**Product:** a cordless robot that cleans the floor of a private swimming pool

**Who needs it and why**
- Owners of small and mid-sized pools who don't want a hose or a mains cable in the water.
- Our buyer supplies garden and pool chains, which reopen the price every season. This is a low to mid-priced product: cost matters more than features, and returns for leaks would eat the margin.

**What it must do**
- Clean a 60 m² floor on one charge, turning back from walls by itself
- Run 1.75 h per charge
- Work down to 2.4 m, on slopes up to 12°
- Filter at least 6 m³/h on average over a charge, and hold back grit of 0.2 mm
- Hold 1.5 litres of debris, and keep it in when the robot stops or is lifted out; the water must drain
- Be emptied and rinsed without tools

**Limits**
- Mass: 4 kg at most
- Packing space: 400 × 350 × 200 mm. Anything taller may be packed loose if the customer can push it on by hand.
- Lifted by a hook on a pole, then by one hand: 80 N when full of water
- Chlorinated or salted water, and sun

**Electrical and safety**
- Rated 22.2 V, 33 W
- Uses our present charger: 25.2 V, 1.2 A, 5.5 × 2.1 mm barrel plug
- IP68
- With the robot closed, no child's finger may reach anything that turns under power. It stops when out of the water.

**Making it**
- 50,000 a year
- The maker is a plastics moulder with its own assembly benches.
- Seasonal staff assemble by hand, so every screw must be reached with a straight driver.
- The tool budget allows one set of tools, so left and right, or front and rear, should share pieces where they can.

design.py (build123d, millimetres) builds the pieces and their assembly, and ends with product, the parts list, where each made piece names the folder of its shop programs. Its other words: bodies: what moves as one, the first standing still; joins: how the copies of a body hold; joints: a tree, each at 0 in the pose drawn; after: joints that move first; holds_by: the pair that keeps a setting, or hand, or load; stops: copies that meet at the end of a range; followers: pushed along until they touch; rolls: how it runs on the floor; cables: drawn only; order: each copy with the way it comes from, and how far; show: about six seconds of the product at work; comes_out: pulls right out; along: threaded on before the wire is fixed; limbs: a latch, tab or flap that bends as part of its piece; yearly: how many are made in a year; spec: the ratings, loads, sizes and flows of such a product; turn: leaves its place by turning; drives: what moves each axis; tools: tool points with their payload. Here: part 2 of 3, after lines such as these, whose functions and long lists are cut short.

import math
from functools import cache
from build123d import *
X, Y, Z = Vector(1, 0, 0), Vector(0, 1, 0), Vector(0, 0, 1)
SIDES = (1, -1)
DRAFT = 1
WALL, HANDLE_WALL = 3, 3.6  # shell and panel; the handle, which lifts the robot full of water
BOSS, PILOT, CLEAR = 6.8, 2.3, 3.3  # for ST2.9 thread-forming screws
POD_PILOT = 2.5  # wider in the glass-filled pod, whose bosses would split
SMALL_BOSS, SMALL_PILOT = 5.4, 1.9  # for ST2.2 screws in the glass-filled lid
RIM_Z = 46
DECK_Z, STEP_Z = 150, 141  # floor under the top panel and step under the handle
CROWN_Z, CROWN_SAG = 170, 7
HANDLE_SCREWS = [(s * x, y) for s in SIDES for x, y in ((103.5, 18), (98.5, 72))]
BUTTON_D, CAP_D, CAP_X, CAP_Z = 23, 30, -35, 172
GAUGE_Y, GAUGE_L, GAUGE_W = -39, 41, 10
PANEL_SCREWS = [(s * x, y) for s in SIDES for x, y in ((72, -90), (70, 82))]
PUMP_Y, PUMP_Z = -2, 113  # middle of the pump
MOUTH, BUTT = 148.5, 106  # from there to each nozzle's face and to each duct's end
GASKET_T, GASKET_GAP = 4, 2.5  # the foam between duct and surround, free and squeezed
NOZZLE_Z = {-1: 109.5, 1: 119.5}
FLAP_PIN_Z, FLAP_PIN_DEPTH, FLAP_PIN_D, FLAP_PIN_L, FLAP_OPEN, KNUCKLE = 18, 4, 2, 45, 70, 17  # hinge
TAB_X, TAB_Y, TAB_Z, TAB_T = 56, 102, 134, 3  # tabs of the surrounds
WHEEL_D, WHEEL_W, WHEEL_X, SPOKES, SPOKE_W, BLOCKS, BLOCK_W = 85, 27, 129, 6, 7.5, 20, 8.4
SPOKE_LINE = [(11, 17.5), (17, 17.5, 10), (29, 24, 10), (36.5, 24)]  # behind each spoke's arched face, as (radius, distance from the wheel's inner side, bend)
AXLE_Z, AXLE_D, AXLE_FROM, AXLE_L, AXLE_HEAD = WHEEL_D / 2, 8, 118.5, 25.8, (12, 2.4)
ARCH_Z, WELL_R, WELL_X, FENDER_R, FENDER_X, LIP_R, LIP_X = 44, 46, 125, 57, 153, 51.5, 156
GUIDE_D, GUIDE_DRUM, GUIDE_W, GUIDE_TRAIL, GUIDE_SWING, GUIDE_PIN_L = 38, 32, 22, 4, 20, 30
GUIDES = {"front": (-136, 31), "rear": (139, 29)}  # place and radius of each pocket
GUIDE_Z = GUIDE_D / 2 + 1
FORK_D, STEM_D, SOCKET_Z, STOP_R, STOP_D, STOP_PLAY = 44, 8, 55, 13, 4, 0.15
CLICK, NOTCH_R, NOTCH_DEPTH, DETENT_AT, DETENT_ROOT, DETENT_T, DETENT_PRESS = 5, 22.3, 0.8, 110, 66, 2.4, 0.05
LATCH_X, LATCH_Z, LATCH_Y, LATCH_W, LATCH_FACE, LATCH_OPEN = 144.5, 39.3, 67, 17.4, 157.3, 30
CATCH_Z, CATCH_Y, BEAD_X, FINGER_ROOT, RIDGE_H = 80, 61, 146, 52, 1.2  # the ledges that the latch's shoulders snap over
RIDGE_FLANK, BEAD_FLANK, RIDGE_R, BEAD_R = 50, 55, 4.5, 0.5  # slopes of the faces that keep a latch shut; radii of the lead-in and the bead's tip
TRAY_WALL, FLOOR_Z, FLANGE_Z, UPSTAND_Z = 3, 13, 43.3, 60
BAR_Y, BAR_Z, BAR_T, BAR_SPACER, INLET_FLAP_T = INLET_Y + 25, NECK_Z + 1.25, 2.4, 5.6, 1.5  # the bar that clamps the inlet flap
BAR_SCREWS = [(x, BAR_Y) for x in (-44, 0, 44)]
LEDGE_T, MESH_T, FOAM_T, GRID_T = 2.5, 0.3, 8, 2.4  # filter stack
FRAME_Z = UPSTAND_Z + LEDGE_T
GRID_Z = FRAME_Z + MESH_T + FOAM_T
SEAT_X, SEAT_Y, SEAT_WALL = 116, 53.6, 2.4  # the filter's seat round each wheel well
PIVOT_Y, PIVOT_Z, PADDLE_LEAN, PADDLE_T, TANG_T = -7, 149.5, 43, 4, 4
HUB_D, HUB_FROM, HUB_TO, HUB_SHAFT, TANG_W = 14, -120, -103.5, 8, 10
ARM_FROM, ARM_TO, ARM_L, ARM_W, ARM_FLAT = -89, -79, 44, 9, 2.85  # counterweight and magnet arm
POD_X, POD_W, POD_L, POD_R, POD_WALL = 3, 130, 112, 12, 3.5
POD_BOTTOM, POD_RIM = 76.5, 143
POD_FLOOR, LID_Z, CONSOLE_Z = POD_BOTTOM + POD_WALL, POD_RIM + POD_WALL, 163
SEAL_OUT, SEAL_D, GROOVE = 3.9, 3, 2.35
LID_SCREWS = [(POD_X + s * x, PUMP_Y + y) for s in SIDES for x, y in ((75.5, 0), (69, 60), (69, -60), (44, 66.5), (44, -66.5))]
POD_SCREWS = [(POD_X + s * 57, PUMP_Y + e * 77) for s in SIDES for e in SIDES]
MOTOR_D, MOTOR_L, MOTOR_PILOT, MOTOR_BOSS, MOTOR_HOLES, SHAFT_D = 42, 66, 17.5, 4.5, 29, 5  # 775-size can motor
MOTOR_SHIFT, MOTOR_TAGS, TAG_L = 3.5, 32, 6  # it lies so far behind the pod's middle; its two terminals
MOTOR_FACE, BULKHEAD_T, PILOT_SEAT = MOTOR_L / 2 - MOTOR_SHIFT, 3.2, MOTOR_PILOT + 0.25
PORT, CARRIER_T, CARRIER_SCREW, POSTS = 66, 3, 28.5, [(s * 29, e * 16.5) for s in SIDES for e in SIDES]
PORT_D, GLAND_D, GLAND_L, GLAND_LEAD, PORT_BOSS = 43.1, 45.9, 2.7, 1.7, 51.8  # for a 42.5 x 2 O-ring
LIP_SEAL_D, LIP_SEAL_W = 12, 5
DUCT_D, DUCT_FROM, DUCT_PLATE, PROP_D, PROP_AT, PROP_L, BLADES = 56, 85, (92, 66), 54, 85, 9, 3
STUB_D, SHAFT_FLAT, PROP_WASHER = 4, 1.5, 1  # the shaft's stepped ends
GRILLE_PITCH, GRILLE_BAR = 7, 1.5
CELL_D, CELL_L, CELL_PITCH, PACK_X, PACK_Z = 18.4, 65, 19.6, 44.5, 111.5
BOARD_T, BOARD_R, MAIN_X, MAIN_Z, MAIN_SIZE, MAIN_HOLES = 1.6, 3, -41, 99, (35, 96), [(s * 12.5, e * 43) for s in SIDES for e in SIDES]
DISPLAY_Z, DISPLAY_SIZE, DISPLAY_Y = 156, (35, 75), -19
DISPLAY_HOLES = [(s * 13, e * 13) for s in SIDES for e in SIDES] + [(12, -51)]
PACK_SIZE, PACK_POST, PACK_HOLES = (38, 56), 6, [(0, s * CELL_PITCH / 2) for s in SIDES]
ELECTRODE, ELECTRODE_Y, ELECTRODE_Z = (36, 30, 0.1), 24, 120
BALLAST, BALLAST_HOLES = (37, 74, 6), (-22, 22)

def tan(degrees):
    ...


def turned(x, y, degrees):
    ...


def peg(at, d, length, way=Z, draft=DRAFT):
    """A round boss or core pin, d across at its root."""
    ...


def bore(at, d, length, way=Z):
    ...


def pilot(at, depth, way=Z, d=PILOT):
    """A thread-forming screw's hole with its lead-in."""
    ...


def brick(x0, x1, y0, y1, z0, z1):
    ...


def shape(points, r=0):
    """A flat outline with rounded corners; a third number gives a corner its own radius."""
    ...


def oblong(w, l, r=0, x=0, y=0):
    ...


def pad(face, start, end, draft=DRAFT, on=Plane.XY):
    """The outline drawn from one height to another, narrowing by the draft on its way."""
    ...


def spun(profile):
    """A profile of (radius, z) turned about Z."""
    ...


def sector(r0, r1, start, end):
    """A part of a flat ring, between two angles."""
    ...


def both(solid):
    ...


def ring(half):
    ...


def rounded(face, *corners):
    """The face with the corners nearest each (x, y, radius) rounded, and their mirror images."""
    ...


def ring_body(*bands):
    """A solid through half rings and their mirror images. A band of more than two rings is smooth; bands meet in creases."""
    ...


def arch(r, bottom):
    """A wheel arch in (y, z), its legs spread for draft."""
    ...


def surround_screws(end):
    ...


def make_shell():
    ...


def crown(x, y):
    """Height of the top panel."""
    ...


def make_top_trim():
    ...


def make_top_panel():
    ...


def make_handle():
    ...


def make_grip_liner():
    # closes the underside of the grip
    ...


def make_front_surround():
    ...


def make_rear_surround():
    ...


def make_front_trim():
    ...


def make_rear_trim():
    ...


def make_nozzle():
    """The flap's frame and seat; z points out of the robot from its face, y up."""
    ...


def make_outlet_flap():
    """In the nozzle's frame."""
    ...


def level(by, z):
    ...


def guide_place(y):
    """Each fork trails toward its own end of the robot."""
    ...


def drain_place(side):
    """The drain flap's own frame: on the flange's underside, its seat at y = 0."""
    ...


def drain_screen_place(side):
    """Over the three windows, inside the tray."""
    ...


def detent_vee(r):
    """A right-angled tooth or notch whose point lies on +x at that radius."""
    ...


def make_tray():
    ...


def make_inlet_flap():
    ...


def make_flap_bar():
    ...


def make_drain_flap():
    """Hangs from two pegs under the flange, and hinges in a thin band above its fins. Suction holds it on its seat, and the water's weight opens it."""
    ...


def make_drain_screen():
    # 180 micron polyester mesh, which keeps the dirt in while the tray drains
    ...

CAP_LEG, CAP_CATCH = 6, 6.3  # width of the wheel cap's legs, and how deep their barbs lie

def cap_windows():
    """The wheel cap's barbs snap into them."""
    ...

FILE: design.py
def make_wheel():
    """Along z from its inner face."""
    r, mid = WHEEL_D / 2, WHEEL_W / 2
    hub_z, cup, play = 4.4, WHEEL_W - 9, AXLE_D / 2 + 0.15
    with BuildPart() as wheel:
        with BuildSketch(Plane.XZ):
            add(shape([(r - 4.3, 0, 0.5), (r - 2.6, 0, 0.7), (r - 1.7, mid), (r - 2.2, mid + 6, 20), (r - 4.4, WHEEL_W, 1), (r - 7.3, WHEEL_W, 0.8),
                       (r - 7.4, WHEEL_W - 2), (r - 4.7, mid + 3, 20)]))
            add(shape([(play, hub_z), (8.8, hub_z), (9.2, 1), (11.7, 1), (12.1, cup), (11.9, cup + 2), (9.8, cup + 2), (9.6, hub_z + 3), (6.9, hub_z + 3),
                       (6.7, cup - 3), (play + 0.1, cup - 3)]))
        revolve(axis=Axis.Z)
        # each spoke is an arched band on a web
        raised = lambda by: [(x, z + by, *bend) for x, z, *bend in SPOKE_LINE[::-1]]
        web = pad(shape([(11, 1.5), (r - 3.5, 1.5), (r - 3.5, mid + 5), *raised(1)]), -3, 3, 0, Plane.XZ).intersect(pad(oblong(60, 3.2, 0, 20), WHEEL_W, 1, 0.55)).solid()
        band = pad(shape(SPOKE_LINE + raised(2)), -5, 5, 0, Plane.XZ).intersect(pad(oblong(50, SPOKE_W, 0, 25), cup - 1, WHEEL_W + 1, 2)).solid()
        add([part.rotate(Axis.Z, 360 / SPOKES * k) for k in range(SPOKES) for part in (web, band)])
        # two staggered rows of tread blocks
        pitch = 360 / BLOCKS
        for edge, fall, first in ((1.2, 1.3, 0), (WHEEL_W - 2, 2.4, 0.5)):
            tread = spun([(r - 3, mid), (r, mid), (r - fall / 3, (mid + edge) / 2), (r - fall, edge), (r - fall - 2, edge)])
            block = tread.intersect(pad(oblong(12, BLOCK_W, 0, r - 2), mid, edge, 1.5)).solid()
            add([block.rotate(Axis.Z, pitch * (k + first)) for k in range(BLOCKS)])
        add(cap_windows(), mode=Mode.SUBTRACT)
    return wheel.part


def make_wheel_cap():
    """Along z from the face of the wheel's hub."""
    with BuildPart() as cap:
        with BuildSketch(Plane.XZ):
            with BuildLine():
                ThreePointArc((0, 3.4), (6, 2.9), (11.5, 1.2))
                Polyline((11.5, 1.2), (11.6, 0), (8.2, 0), (8.1, 0.3), (0, 1.6), (0, 3.4))
            make_face()
        revolve(axis=Axis.Z)
        # two arcs centre it, and two barbed legs hold it
        add(spun([(8.2, 0), (9.65, 0), (9.55, -3), (8.3, -3)]).cut(brick(-12, 12, -CAP_LEG / 2 - 1.5, CAP_LEG / 2 + 1.5, -4, 1)))
        leg = spun([(8.2, 0), (9.6, 0), (9.6, -CAP_CATCH), (10.3, -CAP_CATCH - 0.4), (10.25, -CAP_CATCH - 0.9), (9.3, -9), (8.35, -9)])
        add(both(leg.intersect(brick(0, 12, -CAP_LEG / 2, CAP_LEG / 2, -10, 1)).solid()))
    return cap.part


AXLE_CLIP = WELL_X - TRAY_WALL - 0.15  # outer side of the clip's groove
CLIP_D, CLIP_T, CLIP_GROOVE = 7, 0.9, 0.95


def make_axle():
    """Along z from its inner end; the groove is for a DIN 6799 clip of size 7."""
    groove, head, top = AXLE_CLIP - AXLE_FROM, AXLE_HEAD[0] / 2, AXLE_L + AXLE_HEAD[1]
    with BuildPart() as axle:
        with BuildSketch(Plane.XZ):
            r = AXLE_D / 2
            add(shape([(0, 0), (r - 0.5, 0), (r, 0.5), (r, groove - CLIP_GROOVE), (CLIP_D / 2, groove - CLIP_GROOVE), (CLIP_D / 2, groove), (r, groove),
                       (r, AXLE_L, 0.2), (head, AXLE_L, 0.3), (head, top, 0.5), (0, top)]))
        revolve(axis=Axis.Z)
    return axle.part


def make_guide_wheel():
    """Along z from the side with the raised band."""
    r, band = GUIDE_DRUM / 2, GUIDE_D / 2
    with BuildPart() as wheel:
        with BuildSketch(Plane.XZ):
            add(shape([(2.13, -0.5), (4.4, -0.5), (4.5, 2), (r - 2.4, 2), (r - 2.3, 0), (band - 0.2, 0, 1.2), (band, 2), (band - 0.2, 4, 1.2), (r + 0.15, 4),
                       (r - 0.15, GUIDE_W, 0.8),
                       (r - 2.2, GUIDE_W), (r - 2.5, 4.5), (4.6, 4.5), (4.3, GUIDE_W + 0.5), (2.33, GUIDE_W + 0.5)]))
        revolve(axis=Axis.Z)
    return wheel.part


FORK_GAP, FORK_Z = GUIDE_W / 2 + 0.9, FLANGE_Z - 3.3
DETENT_SLIT, DETENT_TOP = (FORK_D / 2 - DETENT_T - 1.8, FORK_D / 2 - DETENT_T), FLANGE_Z - 0.3  # the finger stays clear of the pocket's roof


def fork_pin_hole():
    return bore((-20, -GUIDE_TRAIL, GUIDE_Z), 3.94, 40, X)


def make_fork():
    """About its steering axis, z from the floor."""
    cheek = shape([(-14, FORK_Z + 1), (-GUIDE_TRAIL - 7, GUIDE_Z - 7, 6), (-GUIDE_TRAIL + 7, GUIDE_Z - 7, 6), (12, FORK_Z + 1)])
    with BuildPart() as fork:
        add(peg((0, 0, FORK_Z), FORK_D, FLANGE_Z - FORK_Z, Z, 2))
        add(both(pad(cheek, 5, 20, 0, Plane.YZ).intersect(pad(oblong(4, 40, 0, FORK_GAP + 1.8), FORK_Z + 1, 5, 0.6)).solid()))
        # a slit frees the disc's edge as a spring finger, whose tooth fills a notch of the tray and clicks over at 0.2 N m. At rest it is hardly bent, so it doesn't creep
        tip = DETENT_AT + 4
        slit = sector(*DETENT_SLIT, DETENT_ROOT - 2, tip + 5)
        add([pad(slit.fillet_2d(0.8, slit.vertices().sort_by(Axis.X)[-2:]), FLANGE_Z + 0.1, FORK_Z - 0.1), pad(sector(DETENT_SLIT[0] + 1, FORK_D, tip, tip + 5), FORK_Z - 1, FLANGE_Z + 1, 0),
             pad(sector(DETENT_SLIT[0] + 1, FORK_D, DETENT_ROOT - 10, tip + 2), DETENT_TOP, FLANGE_Z + 1, 0)], mode=Mode.SUBTRACT)
        add(pad(shape(detent_vee(NOTCH_R + NOTCH_DEPTH + DETENT_PRESS) + [(DETENT_SLIT[1] + 1, 1.5), (DETENT_SLIT[1] + 1, -1.5)]), FORK_Z, DETENT_TOP, 0).rotate(Axis.Z, DETENT_AT))
        # stem and stop peg
        add([peg((0, 0, FORK_Z + 1), STEM_D + 0.1, SOCKET_Z + 0.3 - FORK_Z - 1, Z, 0.5), bore((STOP_R, 0, FORK_Z + 1), STOP_D, 6)])
        add([pilot((0, 0, SOCKET_Z + 0.3), 10, -Z), peg((0, 0, FORK_Z), 4, 4), fork_pin_hole()], mode=Mode.SUBTRACT)
    return fork.part


def latch_outline(under=0):
    """The latch's outer edge in (y, z), or an edge so far inside it."""
    r, top = FENDER_R + 5 - under, CATCH_Z + 3.8 - under
    y = math.sqrt(r ** 2 - (top - ARCH_Z) ** 2)
    foot, low = 80 - under, LATCH_Z + under
    edges = Wire.make_polygon([(-y, top), (under - 72, top), (-foot, low), (foot, low), (72 - under, top), (y, top)], False).edges()
    outline = Face(Wire([Edge.make_three_point_arc((y, top), (0, ARCH_Z + r), (-y, top)), *edges]))
    return rounded(outline, (y, top, 22 + under), (72, top, 5.5 - under), (foot, low, 4 - under))


def latch_catch_room(end):
    """Frees the shoulder's inner part, which springs as a finger."""
    back, top = LATCH_FACE - 2.6, CATCH_Z + 2
    room = shape([(BEAD_X + 1.5, CATCH_Z - 5), (back + 0.4, CATCH_Z - 5), (back + 0.4, top), (152.7, top), (152.7, 100), (150.3, 100), (150.3, top),
                  (BEAD_X + 1.5, top)])
    return pad(room, -end * 85, -end * FINGER_ROOT, 0.55, Plane.XZ)


def latch_pin_hole(end):
    return peg((LATCH_X, end * (LATCH_Y + 9), LATCH_Z), 3.55, 18, Y * -end, 0.55)


def make_latch():
    """The one at +x."""
    back = LATCH_FACE - 2.6
    with BuildPart() as latch:
        add(pad(latch_outline(), back, LATCH_FACE, 20, Plane.YZ))
        add(pad(latch_outline(), back, BEAD_X - 1.7, 1, Plane.YZ))
        add(pad(latch_outline(2.7), back, 143, 0, Plane.YZ).fuse(pad(latch_outline(2.2), 143, back, 2, Plane.YZ)), mode=Mode.SUBTRACT)
        # the wall stands deep only on the crown and the shoulders
        add(pad(shape([(140, 30), (152.2, 30), (152.2, 74), (146, CATCH_Z + 0.8), (140, CATCH_Z + 0.8)]), -90, 90, 0, Plane.XZ), mode=Mode.SUBTRACT)
        add([pad(shape([(back - 0.5, LATCH_Z - 0.5), (LATCH_FACE + 1, LATCH_Z - 0.5), (LATCH_FACE + 1, LATCH_Z + 5)]), -90, 90, 0, Plane.XZ),
             *(latch_catch_room(e) for e in SIDES)], mode=Mode.SUBTRACT)
        # each shoulder is open at its end, for the slide that forms its bead
        add([brick(140, BEAD_X + 2, e * (CATCH_Y - 4), e * 90, 70, CATCH_Z + 1.75) for e in SIDES], mode=Mode.SUBTRACT)
        # hooks under the flange, each with a heel that stops the latch open, and pads that stop it shut
        hook = shape([(back, LATCH_Z), (LATCH_X + 4.6, LATCH_Z - 0.4, 2), (LATCH_X + 2.4, LATCH_Z - 3.2, 2), (LATCH_X - 6, LATCH_Z - 3, 1.5),
                      (LATCH_X - 6, LATCH_Z + 1.15), (LATCH_X - 2.7, LATCH_Z + 1.45),
                      (LATCH_X - 1.4, LATCH_Z + 3.1, 1.5), (back + 0.5, LATCH_Z + 3.2)])
        add([pad(hook, e * LATCH_Y - 10, e * LATCH_Y + 10, 0,
                 Plane.XZ).intersect(pad(oblong(LATCH_W + 0.3, 20, 0, -e * LATCH_Y, LATCH_Z), back + 1, 135, 0.55, Plane.YZ)).solid() for e in SIDES])
        add([pad(oblong(8, 2, 0.5, e * CATCH_Y, 69), back + 1, FENDER_X - 24 * tan(DRAFT) + 0.01, 1, Plane.YZ) for e in SIDES])
        # ribs that lie on the fender and take most of a full tray's weight off the fingers; a ramp leads each over the fender's edge
        edge = FENDER_X - FENDER_R * tan(DRAFT)
        crest = spun([(0, 140), (FENDER_R + 1.7, 140), (FENDER_R + 1.7, edge - 6), (FENDER_R + 0.25, edge - 2), (FENDER_R + 0.01, edge), (FENDER_R + 0.01, 160), (0, 160)])
        add([pad(oblong(2.2, 5, 0, e * 6, ARCH_Z + FENDER_R + 1), back + 1, edge - 5.5, 0.55, Plane.YZ).cut(crest.moved(Plane.YZ.location).moved(Location((0, 0, ARCH_Z))))
             for e in SIDES])
        # wedge-shaped beads that snap over the shell's ridges
        apex, root = CATCH_Z + BEAD_R - BEAD_R / math.cos(math.radians(BEAD_FLANK)), CATCH_Z + 2
        bead = shape([(BEAD_X, apex, BEAD_R), *((BEAD_X + s * (root - apex) / tan(BEAD_FLANK), root) for s in SIDES)])
        add([pad(bead, e * (CATCH_Y - 4), e * (CATCH_Y + 7), 0.55, Plane.XZ) for e in SIDES])
        toes = shape([(-58, LATCH_Z - 1), (58, LATCH_Z - 1), (52, RIM_Z + 1), (-52, RIM_Z + 1)])
        add([pad(face, 135, 160, 0, Plane.YZ) for face in (arch(FENDER_R - 4, 30), toes)], mode=Mode.SUBTRACT)
        # arrows on the crown
        arrow = pad(shape([(147, -2), (152, 0), (147, 2), (148.5, 0)]), ARCH_Z + FENDER_R + 3.5, ARCH_Z + FENDER_R + 5.05, 0)
        add([arrow.rotate(Axis((0, 0, ARCH_Z), X), e * a) for e in SIDES for a in (13, 19, 25)])
        add([latch_pin_hole(e) for e in SIDES], mode=Mode.SUBTRACT)
    return latch.part


def filter_body(by, z0, z1, lean=0):
    """The filter's outline so far inside the rim, notched round the wheel wells, between two heights."""
    notch = pad(oblong(60, 2 * (WELL_R + by - 12.9 + max(lean, 0)), 0, WELL_X + 30 - by + 10.4 - max(lean, 0)),
                *((z1 + 0.5, z0 - 0.5) if lean > 0 else (z0 - 0.5, z1 + 0.5)), DRAFT if lean else 0)
    body = ring_body([level(by, z0), level(by + lean, z1)]) if lean else pad(Face(ring(level(by, 0))), z0, z1, 0)
    return body.cut(*both(notch))


def filter_bars(z0, z1, w, xs=(-70, 70), ys=(-87, -29, 29, 87)):
    return [pad(oblong(w, 340, 0, x), z0, z1, 2) for x in xs] + [pad(oblong(300, w, 0, 0, y), z0, z1, 2) for y in ys]


def make_screen_frame():
    """Along z from the mesh's underside."""
    foot, top = -LEDGE_T, MESH_T + FOAM_T + GRID_T
    with BuildPart() as frame:
        add(filter_body(13.6, foot, top, 0.25))
        add(filter_body(16.2, MESH_T, top + 1, -0.25), mode=Mode.SUBTRACT)
        add(filter_body(17.6, 0, 1), mode=Mode.SUBTRACT)
        spine = [pad(oblong(5, 140, 0, 0, e * 99), 0, foot, 2) for e in SIDES]  # broken where the inlet flap rises
        add(filter_body(24, foot - 1, 1).cut(*filter_bars(0, foot, 5), *spine), mode=Mode.SUBTRACT)
        ribs = [oblong(2.2, 264, 1, x, -2) for x in (-70, 70)] + [oblong(2.2, 92, 1, 0, e * 74.5) for e in SIDES]
        ribs += [oblong(2 * SEAT_X - 8, 2.2, 1, 0, y) for y in (-87, -29, 29, 87)]
        add([pad(rib, foot + 1, foot - 8) for rib in ribs])
        # lugs that locate it in the tray
        add([pad(oblong(2.4, 14, 1, s * 130.8, -78), foot + 1, foot - 4, 3) for s in SIDES]
            + [pad(oblong(14, 2.4, 1, s * 25, y), foot + 1, foot - 4, 3) for s in SIDES for y in (-150.6, 149.3)])
    return frame.part


def make_screen():
    # 180 micron polyester mesh
    with BuildPart() as screen:
        add(filter_body(17.6, 0, MESH_T))
    return screen.part


def make_filter_foam():
    # open-cell polyurethane, cut a little larger than its frame
    with BuildPart() as foam:
        add(filter_body(15.9, 0, FOAM_T))
    return foam.part


def make_foam_grid():
    # keeps the suction from lifting the foam
    with BuildPart() as grid:
        add(filter_body(16.5, 0, GRID_T))
        add(filter_body(23, -1, GRID_T + 1).cut(*filter_bars(0, GRID_T, 5, (-90, -45, 0, 50, 90), range(-120, 121, 30))), mode=Mode.SUBTRACT)
    return grid.part


# ---- Paddle

def smooth(*runs):
    """An outline of runs: two points give a line, more give a curve."""
    return Face(Wire([Edge.make_line(*run) if len(run) == 2 else Edge.make_spline([Vector(p) for p in run]) for run in runs]))


def paddle_outline(by=0):
    root = HUB_D / 2
    return smooth([(-103.8 - by, root + by), (-103.5 - by, 33)], [(-103.5 - by, 33), (-101.5 - by * 0.9, 39 + by * 0.4), (-96 - by * 0.4, 43 + by * 0.9)],
                  [(-96 - by * 0.4, 43 + by * 0.9), (-71 - by * 0.7, 54 + by * 0.7)],
                  [(-71 - by * 0.7, 54 + by * 0.7), (-65 - by, 66), (-62 - by, 82), (-68 - by * 0.8, 98 - by * 0.6), (-85 - by * 0.4, 110 - by), (-107, 116 - by),
                   (-116.5 + by * 0.7, 113.5 - by * 0.7),
                   (-120 + by, 105), (-116.3 + by, 85), (-116 + by, 60), (-118.5 + by, 32), (-119 + by, root + by)],
                  [(-119 + by, root + by), (-103.8 - by, root + by)])


HUB_MID = (HUB_FROM + HUB_TO) / 2


def bevel(wide, narrow, z0, z1):
    return Solid.make_loft([face.outer_wire().moved(Location((0, 0, z))) for face, z in ((wide, z0), (narrow, z1))], True)


def outer_d(by=0):
    a, b, c = (-106 + by, 51 + by * 1.5), (-78.5 - by * 0.7, 62.5 + by * 0.8), (-110.5 + by * 1.2, 106 - by * 1.3)
    return smooth([a, b], [b, (-72.5 - by, 80), (-76.5 - by * 0.8, 93.5 - by * 0.6), (-90 - by * 0.3, 102 - by), c], [c, (-106.5 + by, 82), a])


def inner_d(by=0):
    a, b, c = (-97 + by, 64 + by * 1.4), (-84.5 - by * 0.7, 68.5 + by * 0.8), (-101 + by * 1.2, 97 - by * 1.4)
    return smooth([a, b], [b, (-80.5 - by, 81), (-85.5 - by * 0.7, 91.5 - by * 0.7), c], [c, (-98.5 + by, 81), a])


def make_paddle():
    """Flat: x as in the robot, y from the pivot."""
    half, edge, groove = PADDLE_T / 2, 0.8, 0.9
    with BuildPart() as paddle:
        add([pad(paddle_outline(), -edge, edge, 0)] + [bevel(paddle_outline(), paddle_outline(2.6), s * edge, s * half) for s in SIDES])
        add([bevel(outer_d(), outer_d(1.3), s * half, s * groove) for s in SIDES], mode=Mode.SUBTRACT)
        add([bevel(inner_d(), inner_d(1.3), s * groove, s * half) for s in SIDES])
        # the tang's barbed leg snaps into the hub, and is pressed back through the hub's open end
        out, far = HUB_MID - TANG_W / 2, HUB_MID + TANG_W / 2
        leg = [(out + 2.1, 4.8), (out + 2.1, -4.3, 0.4), (out + 1.2, -4.3, 0.4), (out + 1.2, 4), (out - 0.6, 4), (out - 0.6, 3.3), (out, 0.8)]
        tang = shape([(out, HUB_D / 2 + 4), (out, 4.8), *leg, (out, -6.5, 1), (far, -6.5, 1), (far, HUB_D / 2 + 4)])
        add([pad(tang, 0, s * TANG_T / 2, 0.6) for s in SIDES])
    return paddle.part


def tang_slot():
    return brick(-TANG_T / 2 - 0.1, TANG_T / 2 + 0.1, -12, 12, HUB_MID - TANG_W / 2 - 0.1, HUB_MID + TANG_W / 2 + 0.1)


def beside_flats(play=0):
    """What the two flats of the hub's shaft leave out."""
    faces = [shape([(s * (ARM_FLAT + play), ARM_FROM), (s * (ARM_FLAT + play - 0.1), ARM_TO), (s * 5, ARM_TO), (s * 5, ARM_FROM)]) for s in SIDES]
    return [pad(face, -5, 5, 0, Plane.YZ) for face in faces]


def make_paddle_hub():
    """z is the robot's x; the paddle stands along y."""
    end = ARM_TO - 2
    with BuildPart() as hub:
        with BuildSketch(Plane.XZ):
            add(shape([(4.7, HUB_FROM), (HUB_D / 2, HUB_FROM, 0.8), (HUB_D / 2 - 0.2, HUB_TO), (HUB_SHAFT / 2 + 0.05, HUB_TO), (HUB_SHAFT / 2 - 0.15, end - 0.5),
                       (HUB_SHAFT / 2 - 0.6, end), (PILOT / 2, end),
                       (PILOT / 2, end - 9), (1.7, end - 9), (1.9, HUB_TO - 2.2), (4.5, HUB_TO - 2.2)]))
        revolve(axis=Axis.Z)
        # two flats turn the arm, and bear more than the paddle's tang
        add([*beside_flats(), tang_slot()], mode=Mode.SUBTRACT)
    return hub.part


BALL_D, MAGNET_D, MAGNET_T = 13, 10, 10
MAGNET_FROM, KEEPER_AT = ARM_TO - 2, (0, 10.3 - ARM_L, ARM_TO - 13.5)


def make_paddle_arm():
    """Hangs from the hub with the magnet and, behind it, a steel ball that rights the paddle under water; a screwed washer keeps both in. In the hub's frame."""
    plate, deep = ARM_TO - 3, ARM_TO - KEEPER_AT[2]
    with BuildPart() as arm:
        add(pad(oblong(ARM_W, ARM_L, 0, 0, -ARM_L / 2), plate, ARM_TO, 0))
        add([peg((0, 0, ARM_TO), 13, ARM_TO - ARM_FROM, -Z), peg((0, -ARM_L, ARM_TO), BALL_D + 4.6, deep, -Z),
             peg((0, -ARM_L, ARM_TO), MAGNET_D + 4, MAGNET_T - 0.7)])
        add(peg((0, KEEPER_AT[1], ARM_TO), BOSS + 0.4, deep, -Z))
        socket = peg((0, 0, ARM_FROM), HUB_SHAFT, ARM_TO - 2 - ARM_FROM, Z, 0.55).cut(*beside_flats(0.05))
        pockets = [peg((0, -ARM_L, ARM_TO - deep), BALL_D + 0.3, deep - 2, Z, 0.55), peg((0, -ARM_L, MAGNET_FROM), MAGNET_D + 0.4, MAGNET_T, Z, 0.55)]
        add([socket, bore((0, 0, ARM_TO), CLEAR, 3, -Z), pilot(KEEPER_AT, 11), *pockets], mode=Mode.SUBTRACT)
    return arm.part



def pod_outline(out):
    return oblong(POD_W + 2 * out, POD_L + 2 * out, POD_R + out, POD_X, PUMP_Y)


def pump_place(end, along=0):
    """z points along the shaft out of that end, y up."""
    return Plane((0, PUMP_Y + end * along, PUMP_Z), X * -end, Y * end).location


def lid_lug(x, y):
    """A screw lug with its web to the pod's wall."""
    inward = Vector(max(-POD_W / 2 + POD_R, min(POD_W / 2 - POD_R, x - POD_X)) + POD_X - x,
                    max(-POD_L / 2 + POD_R, min(POD_L / 2 - POD_R, y - PUMP_Y)) + PUMP_Y - y).normalized()
    return shape([(-3.7, -3.7, 2.2), (6, -3.7), (6, 3.7), (-3.7, 3.7, 2.2)]).moved(Location((x, y, 0), (0, 0, math.degrees(math.atan2(inward.Y, inward.X)))))


PORT_SCREWS = POSTS + [(s * CARRIER_SCREW, 0) for s in SIDES]
SCREW_SEAT = MOTOR_FACE + BULKHEAD_T


def port_bore(end):
    """The port with its O-ring's gland and 20 degree lead-in, on to the bulkhead: the motor's seat from the rear, its pilot and screws from the front."""
    lead, floor, inside, pilot_r = PORT - GLAND_LEAD, PORT - GLAND_LEAD - GLAND_L, PORT_D / 2 - 0.25, PILOT_SEAT / 2
    port = [(0, PORT), (GLAND_D / 2 + GLAND_LEAD * tan(20), PORT), (GLAND_D / 2, lead), (GLAND_D / 2, floor), (PORT_D / 2, floor), (inside, floor - 22)]
    if end > 0:
        return spun(port + [(inside, -MOTOR_FACE), (pilot_r + 0.6, -MOTOR_FACE), (pilot_r, -MOTOR_FACE - 0.6), (0, -MOTOR_FACE - 0.6)])
    seats = spun(port + [(inside, SCREW_SEAT), (pilot_r, SCREW_SEAT), (pilot_r, MOTOR_FACE + 0.6), (0, MOTOR_FACE + 0.6)])
    return seats.fuse(*(bore((s * MOTOR_HOLES / 2, 0, MOTOR_FACE), 4.5, BULKHEAD_T + 1) for s in SIDES))

def make_pod():
    wall = POD_L / 2 + 1.5
    pack_w, pack_l = 2 * CELL_PITCH + 2.2, CELL_L + 3.2
    with BuildPart() as pod:
        add(pad(pod_outline(POD_WALL), POD_RIM, POD_BOTTOM))
        add([pad(pod_outline(7.6), POD_RIM, POD_RIM - 4.6)] + [pad(lid_lug(x, y), POD_RIM, POD_RIM - 4.6) for x, y in LID_SCREWS]
            + [peg((x, y, POD_RIM), 7, 11, -Z) for x, y in LID_SCREWS])
        for end in SIDES:
            add([s.moved(pump_place(end)) for s in [peg((0, 0, wall), PORT_BOSS, PORT - wall)] + [peg((x, y, wall), BOSS + 0.4, PORT - wall) for x, y in PORT_SCREWS]])
        ribs = [oblong(5, 2, 0.6, POD_X + s * (POD_W / 2 + 4), PUMP_Y + y) for s in SIDES
                for y in (-40, -26, -12, 12, 26, 40)] + [oblong(2, 5, 0.6, POD_X + x, PUMP_Y + e * (POD_L / 2 + 4)) for e in SIDES for x in (-52, 52)]
        add([pad(rib, POD_RIM - 4, POD_RIM - 40, 0.55) for rib in ribs])
        # feet that hold the filter down
        add([pad(oblong(2.2, 96, 1, x, PUMP_Y), POD_BOTTOM + 1, GRID_Z + GRID_T, 2) for x in (-45, 0, 50)])
        add(pad(pod_outline(0), POD_RIM, POD_FLOOR), mode=Mode.SUBTRACT)
        add(pad(pod_outline(SEAL_OUT + 1.9), POD_RIM - GROOVE, POD_RIM, 0).cut(pad(pod_outline(SEAL_OUT - 1.9), POD_RIM - 5, POD_RIM + 1, 0)), mode=Mode.SUBTRACT)
        # bosses for the main board and the ballast, and the battery's cradle
        floor = POD_FLOOR - 1
        add([peg((MAIN_X + x, PUMP_Y + y, floor), BOSS + 0.4, MAIN_Z - floor) for x, y in MAIN_HOLES]
            + [peg((MAIN_X, PUMP_Y + y, floor), BOSS + 0.2, 2 * BALLAST[2] + 0.9) for y in BALLAST_HOLES])
        add([pad(oblong(2, 74, 0.8, PACK_X - pack_w / 2 - 1, PUMP_Y), floor, POD_FLOOR + 16)]
            + [pad(oblong(30, 2, 0.8, PACK_X, PUMP_Y + e * (pack_l / 2 + 1)), floor, POD_FLOOR + 5) for e in SIDES]
            + [pad(shape([(PACK_X + pack_w / 2, y - 1), (POD_X + POD_W / 2 + 1, y - 1), (POD_X + POD_W / 2 + 1, y + 1), (PACK_X + pack_w / 2, y + 1)]), floor + 1,
                   POD_FLOOR + 26, 0.6) for y in (PUMP_Y - 29, PUMP_Y + 29)])
        # the bulkhead that carries the motor, so that its screws stay dry
        bulkhead = PUMP_Y - MOTOR_FACE - BULKHEAD_T / 2
        add([pad(oblong(MOTOR_D - 1.4, BULKHEAD_T + 1.1, 1, 0, bulkhead), floor, PUMP_Z + 13, 0.55)]
            + [pad(oblong(2.4, 14, 1, s * 17, bulkhead - 7), floor, PUMP_Z - 16) for s in SIDES])
        for end in SIDES:
            holes = [port_bore(end)] + [pilot((x, y, PORT), 8.2, -Z, POD_PILOT) for x, y in PORT_SCREWS]
            add([s.moved(pump_place(end)) for s in holes], mode=Mode.SUBTRACT)
        add([pilot((x, y, POD_RIM), 11, -Z, POD_PILOT) for x, y in LID_SCREWS]
            + [pilot((MAIN_X + x, PUMP_Y + y, MAIN_Z), MAIN_Z - POD_FLOOR, -Z, POD_PILOT) for x, y in MAIN_HOLES]
            + [pilot((MAIN_X, PUMP_Y + y, floor + 2 * BALLAST[2] + 0.9), 2 * BALLAST[2] - 0.1, -Z, POD_PILOT) for y in BALLAST_HOLES], mode=Mode.SUBTRACT)
    return pod.part


def make_pod_seal():
    with BuildPart() as seal:
        path = oblong(POD_W + 2 * SEAL_OUT, POD_L + 2 * SEAL_OUT, POD_R + SEAL_OUT).outer_wire()
        with BuildSketch(Plane(path @ 0, z_dir=path % 0)):
            Circle(SEAL_D / 2)
        sweep(path=path)
    return seal.part


def console(under):
    return pad(oblong(DISPLAY_SIZE[0] + 8 - 2 * under, DISPLAY_SIZE[1] + 8 - 2 * under, 6 - under, 0, DISPLAY_Y), POD_RIM + (-1 if under else 1), CONSOLE_Z - under)


TOWER_D, WELL_D, WELL_Z = 21, 16, CAP_Z - 10.5


def nut_pocket():
    """Keeps the socket's nut from turning."""
    return pad(shape([turned(7.85, 0, 60 * k) for k in range(6)]), POD_RIM - 1, WELL_Z - POD_WALL, 0.55).moved(Location((CAP_X, 0, 0)))


def make_pod_lid():
    ceiling = CONSOLE_Z - POD_WALL
    with BuildPart() as lid:
        ears = [oblong(12, 22, 5, x, y - math.copysign(5, y)) for x, y in POD_SCREWS]
        add([pad(face, POD_RIM, LID_Z) for face in [pod_outline(7.6), *ears, *(lid_lug(x, y) for x, y in LID_SCREWS)]])
        add([console(0), peg((CAP_X, 0, LID_Z - 1), TOWER_D + 0.6, CAP_Z - LID_Z + 0.5, Z, 0.6)])
        add([pad(oblong(42, 2, 0.8, x, y), LID_Z - 1, LID_Z + 6) for x, ys in ((41.5, (-40, -15, 10)), (-41.5, (-40, -20))) for y in ys]
            + [pad(oblong(2, 32, 0.8, x, 37), LID_Z - 1, LID_Z + 6) for x in (-12, 12)])
        # two beams keep the seal squeezed over the ports, where no screw can stand
        add([pad(oblong(110, 2.6, 1, POD_X, PUMP_Y + e * (POD_L / 2 + 0.8)), LID_Z - 1, LID_Z + 12, 0.6) for e in SIDES])
        # corner lips locate it in the pod
        add([pad(oblong(22, 2, 0.8, POD_X + s * 38, PUMP_Y + e * (POD_L / 2 - 1.2)), POD_RIM + 1, POD_RIM - 3, 3) for s in SIDES for e in SIDES]
            + [pad(oblong(2, 7, 0.8, POD_X + s * (POD_W / 2 - 1.2), PUMP_Y + e * 40), POD_RIM + 1, POD_RIM - 3, 3) for s in SIDES for e in SIDES])
        add(console(POD_WALL), mode=Mode.SUBTRACT)
        add([peg((0, 0, ceiling + 1), BUTTON_D + 5.4, ceiling + 1 - DISPLAY_Z - 2, -Z)]
            + [peg((x, y, ceiling + 1), SMALL_BOSS + 0.4, ceiling + 1 - DISPLAY_Z, -Z) for x, y in DISPLAY_HOLES])
        add([peg((0, 0, CONSOLE_Z), BUTTON_D - 0.5, 6, -Z, 0.6), peg((CAP_X, 0, CAP_Z), WELL_D, CAP_Z - WELL_Z, -Z, 0.5), bore((CAP_X, 0, WELL_Z), 8.2, 4, -Z),
             bore((CAP_X, 0, WELL_Z), 11.4, 1, -Z), nut_pocket(),
             pad(oblong(GAUGE_W - 3, GAUGE_L - 3, 3.4, 0, GAUGE_Y), ceiling - 1, CONSOLE_Z + 1, 0)], mode=Mode.SUBTRACT)
        add([bore((x, y, POD_RIM), CLEAR, 4) for x, y in LID_SCREWS + POD_SCREWS] + [pilot((x, y, DISPLAY_Z), 5.5, Z, SMALL_PILOT) for x, y in DISPLAY_HOLES],
            mode=Mode.SUBTRACT)
    return lid.part


def gauge_body(under=0):
    """The window's outside, which follows the crown, or the room so far under it."""
    slope = math.degrees(math.atan2(crown(0, GAUGE_Y + 20) - crown(0, GAUGE_Y - 20), 40))
    above = brick(-20, 20, -40, 40, 0, 10).moved(Location((0, GAUGE_Y, crown(0, GAUGE_Y) + 0.3 - under), (slope, 0, 0)))
    less = 2.8 * under - 0.2
    return pad(oblong(GAUGE_W - less, GAUGE_L - less, (GAUGE_W - less) / 2 - 0.1, 0, GAUGE_Y), CONSOLE_Z - under, 173).cut(above)


def make_gauge_window():
    with BuildPart() as window:
        add(gauge_body())
        # flange and spigot that are bonded to the lid
        add([pad(oblong(GAUGE_W + 4, GAUGE_L + 2, 6, 0, GAUGE_Y + 1), CONSOLE_Z, CONSOLE_Z + 1.4),
             pad(oblong(GAUGE_W - 3.1, GAUGE_L - 3.1, 3.4, 0, GAUGE_Y), CONSOLE_Z, CONSOLE_Z - 2)])
        add(gauge_body(2), mode=Mode.SUBTRACT)
    return window.part


SWITCH_H, STEM_GAP, BUTTON_PRESS = 5, 2, 14  # 2.7 m of water press the button in by 0.9; with a cooling pod and all tolerances the stem stays 0.5 off the switch


def make_button():
    """Along z from the display board, which presses its bead against the lid; the stem stands over the switch."""
    r, top = BUTTON_D / 2, CROWN_Z + 2 - DISPLAY_Z
    with BuildPart() as button:
        with BuildSketch(Plane.XZ):
            add(shape([(0, top + 0.3), (6, top + 0.2), (r, top - 0.4, 1), (r, 2.4), (r + 2.2, 2.4, 0.5), (r + 2.2, 0), (r - 2, 0), (r - 2.2, top - 3.2, 1),
                       (2.6, top - 3, 1), (2.2, SWITCH_H + STEM_GAP), (0, SWITCH_H + STEM_GAP)]))
        revolve(axis=Axis.Z)
    return button.part


SEAL_RIB, GRIP_RIB = (-1.7, 0.5), (-5.5, 0.8)  # the plug's ribs as (height, half width of the crest)
RIB_NOTCH_W, RIB_NOTCH_DEPTH = 2, 0.8


def make_charge_cap():
    """Along z from the collar that it lies on; a ribbed plug seals the socket's well."""
    r, plug = CAP_D / 2, WELL_D / 2
    crest = plug + 0.3
    ribs = [p for z, half in (SEAL_RIB, GRIP_RIB) for p in ((plug - 0.2, z + half + 0.4), (crest, z + half), (crest, z - half), (plug - 0.2, z - half - 0.5))]
    with BuildPart() as cap:
        with BuildSketch(Plane.XZ):
            add(shape([(0, 3.4), (5.5, 3.4), (6, 4), (7.4, 4), (7.9, 3.2), (9.4, 3.2), (9.9, 3.7), (11.4, 3.6), (11.9, 2.8), (r, 2.3, 1), (r, 0), (plug - 0.2, 0),
                       *ribs, (plug - 0.7, -8), (plug - 3, -8), (plug - 3.3, 0, 1), (0, 0)]))
        revolve(axis=Axis.Z)
        # two notches in the lower rib let the well's air out until the upper rib seals, so that the air doesn't push a wet cap back out
        add(both(brick(crest - RIB_NOTCH_DEPTH, r, -RIB_NOTCH_W / 2, RIB_NOTCH_W / 2, GRIP_RIB[0] - 3, GRIP_RIB[0] + 2)), mode=Mode.SUBTRACT)
    return cap.part


def make_seal_carrier():
    """Along z from the pod's middle: shuts a port and holds two lip seals. At the rear its sleeve centres the motor's boss, and leaves it 1 of end float."""
    sleeve, face, lead = MOTOR_L / 2 + MOTOR_SHIFT + 1, PORT + CARRIER_T, PORT - GLAND_LEAD
    pilot_r, seal_r, spigot, nose = PILOT_SEAT / 2, LIP_SEAL_D / 2, PORT_D / 2 - 0.1, face + 2 * LIP_SEAL_W
    with BuildPart() as carrier:
        with BuildSketch(Plane.XZ):
            add(shape([(pilot_r + 0.5, sleeve), (pilot_r, sleeve + 0.5), (pilot_r - 0.28, PORT), (3.4, PORT), (3.4, face), (seal_r - 0.18, face), (seal_r - 0.09, nose),
                       (seal_r + 0.4, nose + 0.6), (seal_r + 2.2, nose + 0.6), (seal_r + 2.5, face), (PORT_BOSS / 2 - 0.1, face), (PORT_BOSS / 2, PORT),
                       (GLAND_D / 2 - 0.1, PORT), (GLAND_D / 2 - 0.15, lead), (spigot, lead), (spigot - 0.07, PORT - 8.5), (spigot - 0.6, PORT - 9),
                       (spigot - 2.3, PORT - 9), (spigot - 2.45, PORT), (pilot_r + 2.5, PORT), (pilot_r + 2.2, sleeve)]))
        revolve(axis=Axis.Z)
        add([pad(oblong(10, 7.4, 3.6, s * (CARRIER_SCREW - 1.3)), PORT, face) for s in SIDES])
        add([bore((s * CARRIER_SCREW, 0, PORT), CLEAR, CARRIER_T) for s in SIDES], mode=Mode.SUBTRACT)
    return carrier.part


# With the posts, these bars leave no gap over 5.3 round the intake
GUARD_ANGLES = [a + half for half in (0, 180) for a in (0, 12, 48, 62, 76, 90, 104, 118, 132, 168)]


def way_out():
    """The front nozzle lies low and the rear one high, so the rear duct is turned over."""
    return Face(Wire.make_circle(DUCT_D / 2 - 0.5)).intersect(oblong(80, 43, 0, 0, -4.5)).face()


def make_duct():
    """Along z from the pod's middle: shroud, intake guard, four screw posts and the plate that meets the surround."""
    plate, r = BUTT - 2.5, DUCT_D / 2
    with BuildPart() as duct:
        add(pad(oblong(*DUCT_PLATE, 8), BUTT, plate))
        add([peg((0, 0, plate), DUCT_D + 5.2, plate - DUCT_FROM, -Z, 0.6)] + [peg((x, y, plate), 10.2, plate - PORT, -Z, 0.6) for x, y in POSTS])
        # the bars at 0 and 180 end above the carrier's screws
        add([pad(oblong(4.6, 2.4, 0.8, r + 2.3), plate, PORT + (4 if a % 180 else 6), 0.55).rotate(Axis.Z, a) for a in GUARD_ANGLES])
        add(peg((0, 0, DUCT_FROM - 0.01), DUCT_D + 0.2, plate - DUCT_FROM + 0.01, Z, 0.6), mode=Mode.SUBTRACT)
        # a grille with slots of 5.5 keeps a child's finger off the propeller
        bars = [oblong(GRILLE_BAR, DUCT_D + 4, 0, k * GRILLE_PITCH) for k in range(-3, 4)] + [oblong(DUCT_D + 4, GRILLE_BAR)]
        add([pad(slot, plate - 1, BUTT + 1, 0) for slot in way_out().cut(*bars).faces()], mode=Mode.SUBTRACT)
        add([hole for x, y in POSTS for hole in (peg((x, y, BUTT), 6.9, BUTT - PORT - 2.5, -Z, 0.6), bore((x, y, PORT), CLEAR, 3))], mode=Mode.SUBTRACT)
    return duct.part


def make_duct_gasket():
    # closed-cell foam, stuck to the duct's plate; it takes up the scatter between pod and shell
    with BuildPart() as gasket:
        with BuildSketch():
            RectangleRounded(*DUCT_PLATE, 8)
            add(way_out(), mode=Mode.SUBTRACT)
        extrude(amount=GASKET_T)
    return gasket.part


PROP_HUB, PITCH, BLADE_ANGLE = 12, 36, 20


def blade_section(r, outline):
    """A slice of a blade at the radius r. outline: (share of the half chord, height over the blade's middle line)."""
    half, rise = r * tan(BLADE_ANGLE), PITCH / math.tau * tan(BLADE_ANGLE)
    return Wire.make_polygon([(r, share * half, PROP_L / 2 + share * rise + up) for share, up in outline])


def blade_body(root, tip):
    return Solid.make_loft([blade_section(4.5, root), blade_section(PROP_D / 2 + 1, tip)], True)


def foil(thick):
    """Thin at both edges, since the blade runs both ways."""
    upper = [(-1, 0.4), (-0.4, thick / 2), (0.4, thick / 2), (1, 0.4)]
    return upper + [(-share, -up) for share, up in upper]


UNDER_BLADE = [(-1.05, -20), (1.05, -20), (1.05, 0), (-1.05, 0)]


def make_propeller():
    """Along z; right-handed at both ends, so that one blows while the other sucks."""
    with BuildPart() as propeller:
        add(peg((0, 0, 0), PROP_HUB, PROP_L))
        # under each blade the hub has its draft the other way
        relief = blade_body(UNDER_BLADE, UNDER_BLADE).cut(peg((0, 0, PROP_L), PROP_HUB - 0.3, PROP_L, -Z, 0.6))
        add([relief.rotate(Axis.Z, 360 / BLADES * k) for k in range(BLADES)], mode=Mode.SUBTRACT)
        blade = blade_body(foil(3.6), foil(1.4)).intersect(bore((0, 0, 0), PROP_D, PROP_L)).solid()
        add([blade.rotate(Axis.Z, 360 / BLADES * k) for k in range(BLADES)])
        add([peg((0, 0, PROP_L), STUB_D + 0.22, PROP_L, -Z, 0.55).cut(brick(-3, 3, SHAFT_FLAT + 0.02, 3, -1, PROP_L + 1))], mode=Mode.SUBTRACT)
    return propeller.part


CELLS = [(col * CELL_PITCH / 2, row * CELL_PITCH) for row, cols in ((-1, (-1, 1)), (0, (1, -1)), (1, (-1, 1))) for col in cols]  # in the order of the series


def make_cell_holder():
    """Along z from the ends of the cells."""
    with BuildPart() as holder:
        add([peg((x, y, 1.2), CELL_PITCH + 1.8, 9.2, -Z) for x, y in CELLS] + [pad(oblong(CELL_PITCH, 2 * CELL_PITCH), 1.2, -1.5, 0)])
        add([peg((x, y, 1), BOSS, length, way) for x, y in PACK_HOLES for length, way in ((PACK_POST - 1, Z), (4, -Z))])
        add([peg((x, y, -8), CELL_D + 0.25, 8, Z, 0.6) for x, y in CELLS] + [bore((x, y, -1), 13, 3) for x, y in CELLS], mode=Mode.SUBTRACT)
        # channels for the nickel strips
        add([brick(-CELL_PITCH / 2, CELL_PITCH / 2, y - 3.5, y + 3.5, 0, 2) for y in (-CELL_PITCH, 0, CELL_PITCH)]
            + [brick(s * CELL_PITCH / 2 - 3.5, s * CELL_PITCH / 2 + 3.5, -CELL_PITCH, CELL_PITCH, 0, 2) for s in SIDES]
            + [bore((x, y, -3), PILOT, 10) for x, y in PACK_HOLES], mode=Mode.SUBTRACT)
    return holder.part


def make_battery_pad():
    with BuildPart() as foam:
        with BuildSketch():
            RectangleRounded(2 * CELL_PITCH - 4, CELL_L + 2, 3)
        extrude(amount=2)
    return foam.part


def make_ballast():
    # balances the battery and makes the robot sink
    with BuildPart() as ballast:
        with BuildSketch():
            RectangleRounded(*BALLAST[:2], 4)
            with Locations(*[(0, y) for y in BALLAST_HOLES]):
                Circle(3.75, mode=Mode.SUBTRACT)
        extrude(amount=BALLAST[2])
    return ballast.part


def bare_board(size, holes, d, y=0):
    with BuildPart() as board:
        with BuildSketch():
            with Locations((0, y)):
                RectangleRounded(*size, BOARD_R)
            with Locations(*holes):
                Circle(d / 2, mode=Mode.SUBTRACT)
        extrude(amount=BOARD_T)
    return board.part


def make_main_board():
    return bare_board(MAIN_SIZE, MAIN_HOLES, 3.2)


def make_display_board():
    return bare_board(DISPLAY_SIZE, DISPLAY_HOLES, 2.4, DISPLAY_Y)


def make_pack_board():
    return bare_board(PACK_SIZE, PACK_HOLES, 3.2)


# ---- Bought parts

def turned_part(profile):
    with BuildPart() as part:
        with BuildSketch(Plane.XZ):
            add(shape(profile))
        revolve(axis=Axis.Z)
    return part.part


def ring_part(inside, outside, length):
    return turned_part([(inside / 2, 0), (outside / 2, 0), (outside / 2, length), (inside / 2, length)])


def pan_screw(d, length, head, high, tip):
    with BuildPart() as screw:
        add(turned_part([(0, -length), (tip[0] / 2, -length), (d / 2, tip[1] - length), (d / 2, 0), (head / 2, 0), (head / 2, high * 0.55),
                         (head / 3, high), (0, high)]))
        with BuildSketch(Plane.XY.offset(high)):
            Rectangle(d, d / 4)
            Rectangle(d / 4, d)
        extrude(amount=-high * 0.55, mode=Mode.SUBTRACT)
    return screw.part


def tapping_screw(d, length):
    return pan_screw(d, length, d * 1.9, d * 0.83, (d * 0.2, d * 0.8))


def dowel(d, length):
    return turned_part([(0, 0), (d * 0.4, 0), (d / 2, d / 10), (d / 2, length - d / 10), (d * 0.4, length), (0, length)])


def knurled_pin(d, length):
    """The last 3 mm are knurled; the knurl's crests, which stand 0.12 proud and bite into the plastic, are not drawn"""
    flute = pad(shape([(d / 2 - 0.12, 0), (d / 2 + 0.1, -0.2), (d / 2 + 0.1, 0.2)]), length - 3, length, 0)
    with BuildPart() as pin:
        add(dowel(d, length))
        add([flute.rotate(Axis.Z, 30 * k) for k in range(12)], mode=Mode.SUBTRACT)
    return pin.part


def copper_foil():
    with BuildPart() as part:
        with BuildSketch():
            RectangleRounded(*ELECTRODE[:2], 2)
        extrude(amount=ELECTRODE[2])
    return part.part


def o_ring(inside, cord):
    with BuildPart() as part:
        Torus((inside + cord) / 2, cord / 2)
    return part.part


def hex_nut(d, flats, high, collar=0):
    with BuildPart() as nut:
        with BuildSketch():
            RegularPolygon(flats / 2, 6, major_radius=False)
        extrude(amount=high)
        if collar:
            add(bore((0, 0, high), flats - 0.4, collar))
        add(bore((0, 0, 0), d, high + collar), mode=Mode.SUBTRACT)
    return nut.part


def e_clip():
    with BuildPart() as clip:
        with BuildSketch():
            Circle(CLIP_D)
            Circle(CLIP_D / 2, mode=Mode.SUBTRACT)
            with Locations((5, 0)):
                Rectangle(10, 5.84, mode=Mode.SUBTRACT)
        extrude(amount=CLIP_T)
    return clip.part


def steel_ball():
    with BuildPart() as ball:
        Sphere(BALL_D / 2)
    return ball.part


def strip(length):
    with BuildPart() as part:
        with BuildSketch():
            RectangleRounded(length, 6, 1)
        extrude(amount=0.2)
    return part.part


def motor_can():
    """Along z about its middle, with a boss at each end, two M4 holes in the front face (-z) and two terminals on the rear one."""
    r, half, shaft = MOTOR_D / 2, MOTOR_L / 2, SHAFT_D / 2 + 0.03
    outside = [(shaft, half + MOTOR_BOSS), (MOTOR_PILOT / 2, half + MOTOR_BOSS, 0.5), (MOTOR_PILOT / 2, half), (r, half, 1)]
    inside = [(14.7, half - 7), (shaft, half - 7)]
    with BuildPart() as can:
        add(turned_part(outside + [(p[0], -p[1], *p[2:]) for p in outside[::-1]] + [(p[0], -p[1]) for p in inside[::-1]] + inside))
        add([pad(oblong(0.5, 4.8, 0, s * MOTOR_TAGS / 2), half, half + TAG_L, 0) for s in SIDES])
        add([bore((s * MOTOR_HOLES / 2, 0, -half), 4, 6) for s in SIDES], mode=Mode.SUBTRACT)
    return can.part


SHOULDER_AT, NUT_AT = PROP_AT - PROP_WASHER, PROP_AT + PROP_L + PROP_WASHER
SHAFT_END, THREAD_FROM = NUT_AT + 6.5, NUT_AT - 2


def motor_rotor():
    """Armature and double shaft, along z from the pod's middle; each end steps down to a shoulder, a flat and an M4 thread."""
    r, stub, half = SHAFT_D / 2, STUB_D / 2, MOTOR_L / 2 - 7.2
    shaft = [(0, SHAFT_END), (stub - 0.4, SHAFT_END), (stub, SHAFT_END - 0.4), (stub, SHOULDER_AT), (r - 0.1, SHOULDER_AT), (r, SHOULDER_AT - 0.4)]
    armature = [(r, half), (6, half), (6, half - 7), (14.2, half - 7, 2)]
    end = lambda e: [(x, e * z) for x, z in shaft] + [(p[0], MOTOR_SHIFT + e * p[1], *p[2:]) for p in armature]
    with BuildPart() as rotor:
        add(turned_part(end(1) + end(-1)[::-1]))
        add([brick(-3, 3, SHAFT_FLAT, 3, e * SHOULDER_AT, e * (SHAFT_END + 1)) for e in SIDES], mode=Mode.SUBTRACT)
    return rotor.part


def lip_seal():
    r, shaft, lip = LIP_SEAL_D / 2, SHAFT_D / 2, LIP_SEAL_W - 0.6
    return turned_part([(r, 0), (r, LIP_SEAL_W), (r - 1, LIP_SEAL_W), (r - 1, 1.2), (shaft + 1.2, 1.2), (shaft + 1, lip), (shaft, lip), (shaft, lip - 1), (shaft + 0.4, 0)])


def cell():
    r = CELL_D / 2
    return turned_part([(0, 0), (r - 0.4, 0), (r, 0.5), (r, CELL_L - 1.7), (r - 0.4, CELL_L - 1.2), (3.3, CELL_L - 1.2), (3.3, CELL_L), (0, CELL_L)])


def jack():
    # takes a 5.5 x 2.1 barrel plug; its back is potted, so the pod stays tight without the cap
    return turned_part([(0, -13), (3.25, -13), (3.25, -8), (4, -8), (4, 0), (5, 0), (5, 2), (2.85, 2), (2.85, -7), (1, -7), (1, 0.5), (0, 0.5)])


def facing_way(at, way, across=None):
    """A place whose z points the given way: for a screw, the side of its head."""
    return Plane(at, x_dir=across, z_dir=way).location


def outlet_place(end):
    return pump_place(end, MOUTH) * Location((0, NOZZLE_Z[end] - PUMP_Z, 0))


def duct_place(end, along=0):
    return pump_place(end, along) * Location((0, 0, 0), (0, 0, 180 * (end > 0)))


def pack_place(end, out=0):
    """z points out of that end of the battery, from the ends of its cells."""
    return Plane((PACK_X, PUMP_Y + end * (CELL_L / 2 + out), PACK_Z), X * -end, Y * end).location


def trailed(y):
    return y + math.copysign(GUIDE_TRAIL, y)


def in_pack(cell, end, out=0):
    return (PACK_X + cell[0], PUMP_Y + end * (CELL_L / 2 + out), PACK_Z + cell[1])


def on_wall(y, z):
    """A point inside the pod's wall that faces the paddle."""
    return Vector(POD_X - POD_W / 2 + (POD_RIM - z) * tan(DRAFT), PUMP_Y + y, z)


ENDS = (-1, 1)
PIVOT = Vector(0, PIVOT_Y, PIVOT_Z)
PADDLE_WAY = Vector(0, *turned(0, 1, -PADDLE_LEAN))
GUIDE_YS = [y for y, _ in GUIDES.values()]
SOCKET_TOP = WELL_Z - 0.2
BALLAST_TOP = POD_FLOOR + 2 * BALLAST[2]
THERMISTOR_AT = (PACK_X - CELL_PITCH / 2 - 4.35, PUMP_Y + 6, PACK_Z - CELL_PITCH / 2)  # in the groove between two cells

if __name__ == "__main__":
    here = Location()
    hub = facing_way(PIVOT, X, PADDLE_WAY.cross(X))
    wheel_at = lambda side, x: facing_way((side * x, 0, AXLE_Z), X * side, (0, *turned(1, 0, 3 * 360 / BLOCKS)))
    screw, long_screw, small_screw, electrode = tapping_screw(2.9, 9.5), tapping_screw(2.9, 13), tapping_screw(2.2, 6.5), copper_foil()
    wheel, wheel_cap, axle, clip, latch, fork, guide_wheel = make_wheel(), make_wheel_cap(), make_axle(), e_clip(), make_latch(), make_fork(), make_guide_wheel()
    drain_flap, nozzle, outlet_flap, carrier, duct, propeller = make_drain_flap(), make_nozzle(), make_outlet_flap(), make_seal_carrier(), make_duct(), make_propeller()
    ballast, holder, battery_pad, one_cell, link, tab = make_ballast(), make_cell_holder(), make_battery_pad(), cell(), strip(CELL_PITCH + 6), strip(10)
    latch_pin, guide_pin, flap_pin, washer = knurled_pin(3, 24), knurled_pin(4, GUIDE_PIN_L), knurled_pin(FLAP_PIN_D, FLAP_PIN_L), ring_part(3.2, 12, 1)
    seal, port_ring, gasket, drain_screen = lip_seal(), o_ring(42.5, 2), make_duct_gasket(), make_drain_screen()
    motor_screw, motor_washer, nut, prop_washer = pan_screw(4, 8, 8, 3.1, (3.1, 0.5)), ring_part(4.3, 9, 0.8), hex_nut(4, 7, 3, 2), ring_part(4.05, 8, PROP_WASHER)
    assembly = Compound(children=[
        here * make_tray(),  # Tray-1
        here * make_inlet_flap(),  # Inlet flap-1
        Location((0, BAR_Y, BAR_Z)) * make_flap_bar(),  # Flap bar-1
        *[Location((x, y, BAR_Z + BAR_T)) * screw for x, y in BAR_SCREWS],  # Bar screw
        *[drain_place(s) * drain_flap for s in SIDES],  # Drain flap
        *[drain_screen_place(s) * drain_screen for s in SIDES],  # Drain screen
        *[wheel_at(s, WHEEL_X) * wheel for s in SIDES],  # Wheel
        *[wheel_at(s, WHEEL_X + WHEEL_W - 7) * wheel_cap for s in SIDES],  # Wheel cap
        *[wheel_at(s, AXLE_FROM) * axle for s in SIDES],  # Axle
        *[facing_way((s * (AXLE_CLIP - CLIP_T - 0.02), 0, AXLE_Z), X * s, -Z) * clip for s in SIDES],  # Axle clip
        *[guide_place(y) * fork for y in GUIDE_YS],  # Fork
        *[facing_way((-GUIDE_W / 2, trailed(y), GUIDE_Z), X) * guide_wheel for y in GUIDE_YS],  # Guide wheel
        *[facing_way((-GUIDE_PIN_L / 2, trailed(y), GUIDE_Z), X) * guide_pin for y in GUIDE_YS],  # Guide pin
        *[Location((0, y, SOCKET_Z + 0.3)) * washer for y in GUIDE_YS],  # Fork washer
        *[Location((0, y, SOCKET_Z + 1.3)) * screw for y in GUIDE_YS],  # Fork screw
        *[Location((0, 0, 0), (0, 0, a)) * latch for a in (0, 180)],  # Latch
        *[facing_way((s * LATCH_X, e * (LATCH_Y - 12), LATCH_Z), Y * e) * latch_pin for s in SIDES for e in ENDS],  # Latch pin
        Location((0, 0, FRAME_Z)) * make_screen_frame(),  # Screen frame-1
        Location((0, 0, FRAME_Z)) * make_screen(),  # Filter screen-1
        Location((0, 0, FRAME_Z + MESH_T)) * make_filter_foam(),  # Filter foam-1
        Location((0, 0, GRID_Z)) * make_foam_grid(),  # Foam grid-1
        here * make_shell(),  # Shell-1
        here * make_top_panel(),  # Top panel-1
        here * make_top_trim(),  # Top trim-1
        *[facing_way((x, y, DECK_Z - WALL), -Z) * screw for x, y in PANEL_SCREWS],  # Panel screw
        here * make_handle(),  # Handle-1
        here * make_grip_liner(),  # Grip liner-1
        *[facing_way((x, y, STEP_Z - WALL), -Z) * long_screw for x, y in HANDLE_SCREWS],  # Handle screw
        here * make_front_surround(),  # Front surround-1
        here * make_rear_surround(),  # Rear surround-1
        here * make_front_trim(),  # Front trim-1
        here * make_rear_trim(),  # Rear trim-1
        *[facing_way((x, y, TAB_Z - TAB_T), -Z) * long_screw for e in ENDS for x, y in surround_screws(e)],  # Surround screw
        *[outlet_place(e) * nozzle for e in ENDS],  # Nozzle
        *[outlet_place(e) * outlet_flap for e in ENDS],  # Outlet flap
        *[outlet_place(e) * facing_way((-FLAP_PIN_L / 2, FLAP_PIN_Z, -FLAP_PIN_DEPTH), X) * flap_pin for e in ENDS],  # Flap pin
        facing_way(PIVOT, X.cross(PADDLE_WAY), X) * make_paddle(),  # Paddle-1
        hub * make_paddle_hub(),  # Paddle hub-1
        hub * make_paddle_arm(),  # Paddle arm-1
        hub * Location((0, 0, ARM_TO)) * screw,  # Arm screw-1
        hub * Location((0, -ARM_L, MAGNET_FROM - BALL_D / 2)) * steel_ball(),  # Counterweight-1
        hub * Location((0, -ARM_L, MAGNET_FROM)) * turned_part([(0, 0), (MAGNET_D / 2, 0), (MAGNET_D / 2, MAGNET_T), (0, MAGNET_T)]),  # Magnet-1
        hub * facing_way(KEEPER_AT, -Z) * washer,  # Keeper washer-1
        hub * facing_way(Vector(KEEPER_AT) - Z, -Z) * screw,  # Keeper screw-1
        here * make_pod(),  # Pod-1
        *[facing_way(on_wall(e * ELECTRODE_Y, ELECTRODE_Z), X + Z * tan(DRAFT), Y) * electrode for e in ENDS],  # Water electrode
        Location((POD_X, PUMP_Y, POD_RIM - GROOVE / 2)) * make_pod_seal(),  # Pod seal-1
        here * make_pod_lid(),  # Pod lid-1
        *[Location((x, y, LID_Z)) * long_screw for x, y in LID_SCREWS],  # Lid screw
        *[facing_way((x, y, POD_RIM), -Z) * long_screw for x, y in POD_SCREWS],  # Pod screw
        pump_place(1, MOTOR_SHIFT) * motor_can(),  # Motor stator-1
        pump_place(1) * motor_rotor(),  # Motor rotor-1
        *[pump_place(-1, SCREW_SEAT) * Location((s * MOTOR_HOLES / 2, 0, 0)) * motor_washer for s in SIDES],  # Motor washer
        *[pump_place(-1, SCREW_SEAT + 0.8) * Location((s * MOTOR_HOLES / 2, 0, 0)) * motor_screw for s in SIDES],  # Motor screw
        *[pump_place(e) * carrier for e in ENDS],  # Seal carrier
        *[pump_place(e, PORT - GLAND_LEAD - GLAND_L / 2) * port_ring for e in ENDS],  # Carrier O-ring
        *[pump_place(e, PORT + CARRIER_T) * Location((s * CARRIER_SCREW, 0, 0)) * screw for e in ENDS for s in SIDES],  # Carrier screw
        *[pump_place(e, PORT + CARRIER_T + k * LIP_SEAL_W) * seal for e in ENDS for k in (0, 1)],  # Shaft seal
        *[pump_place(e, PROP_AT) * propeller for e in ENDS],  # Propeller
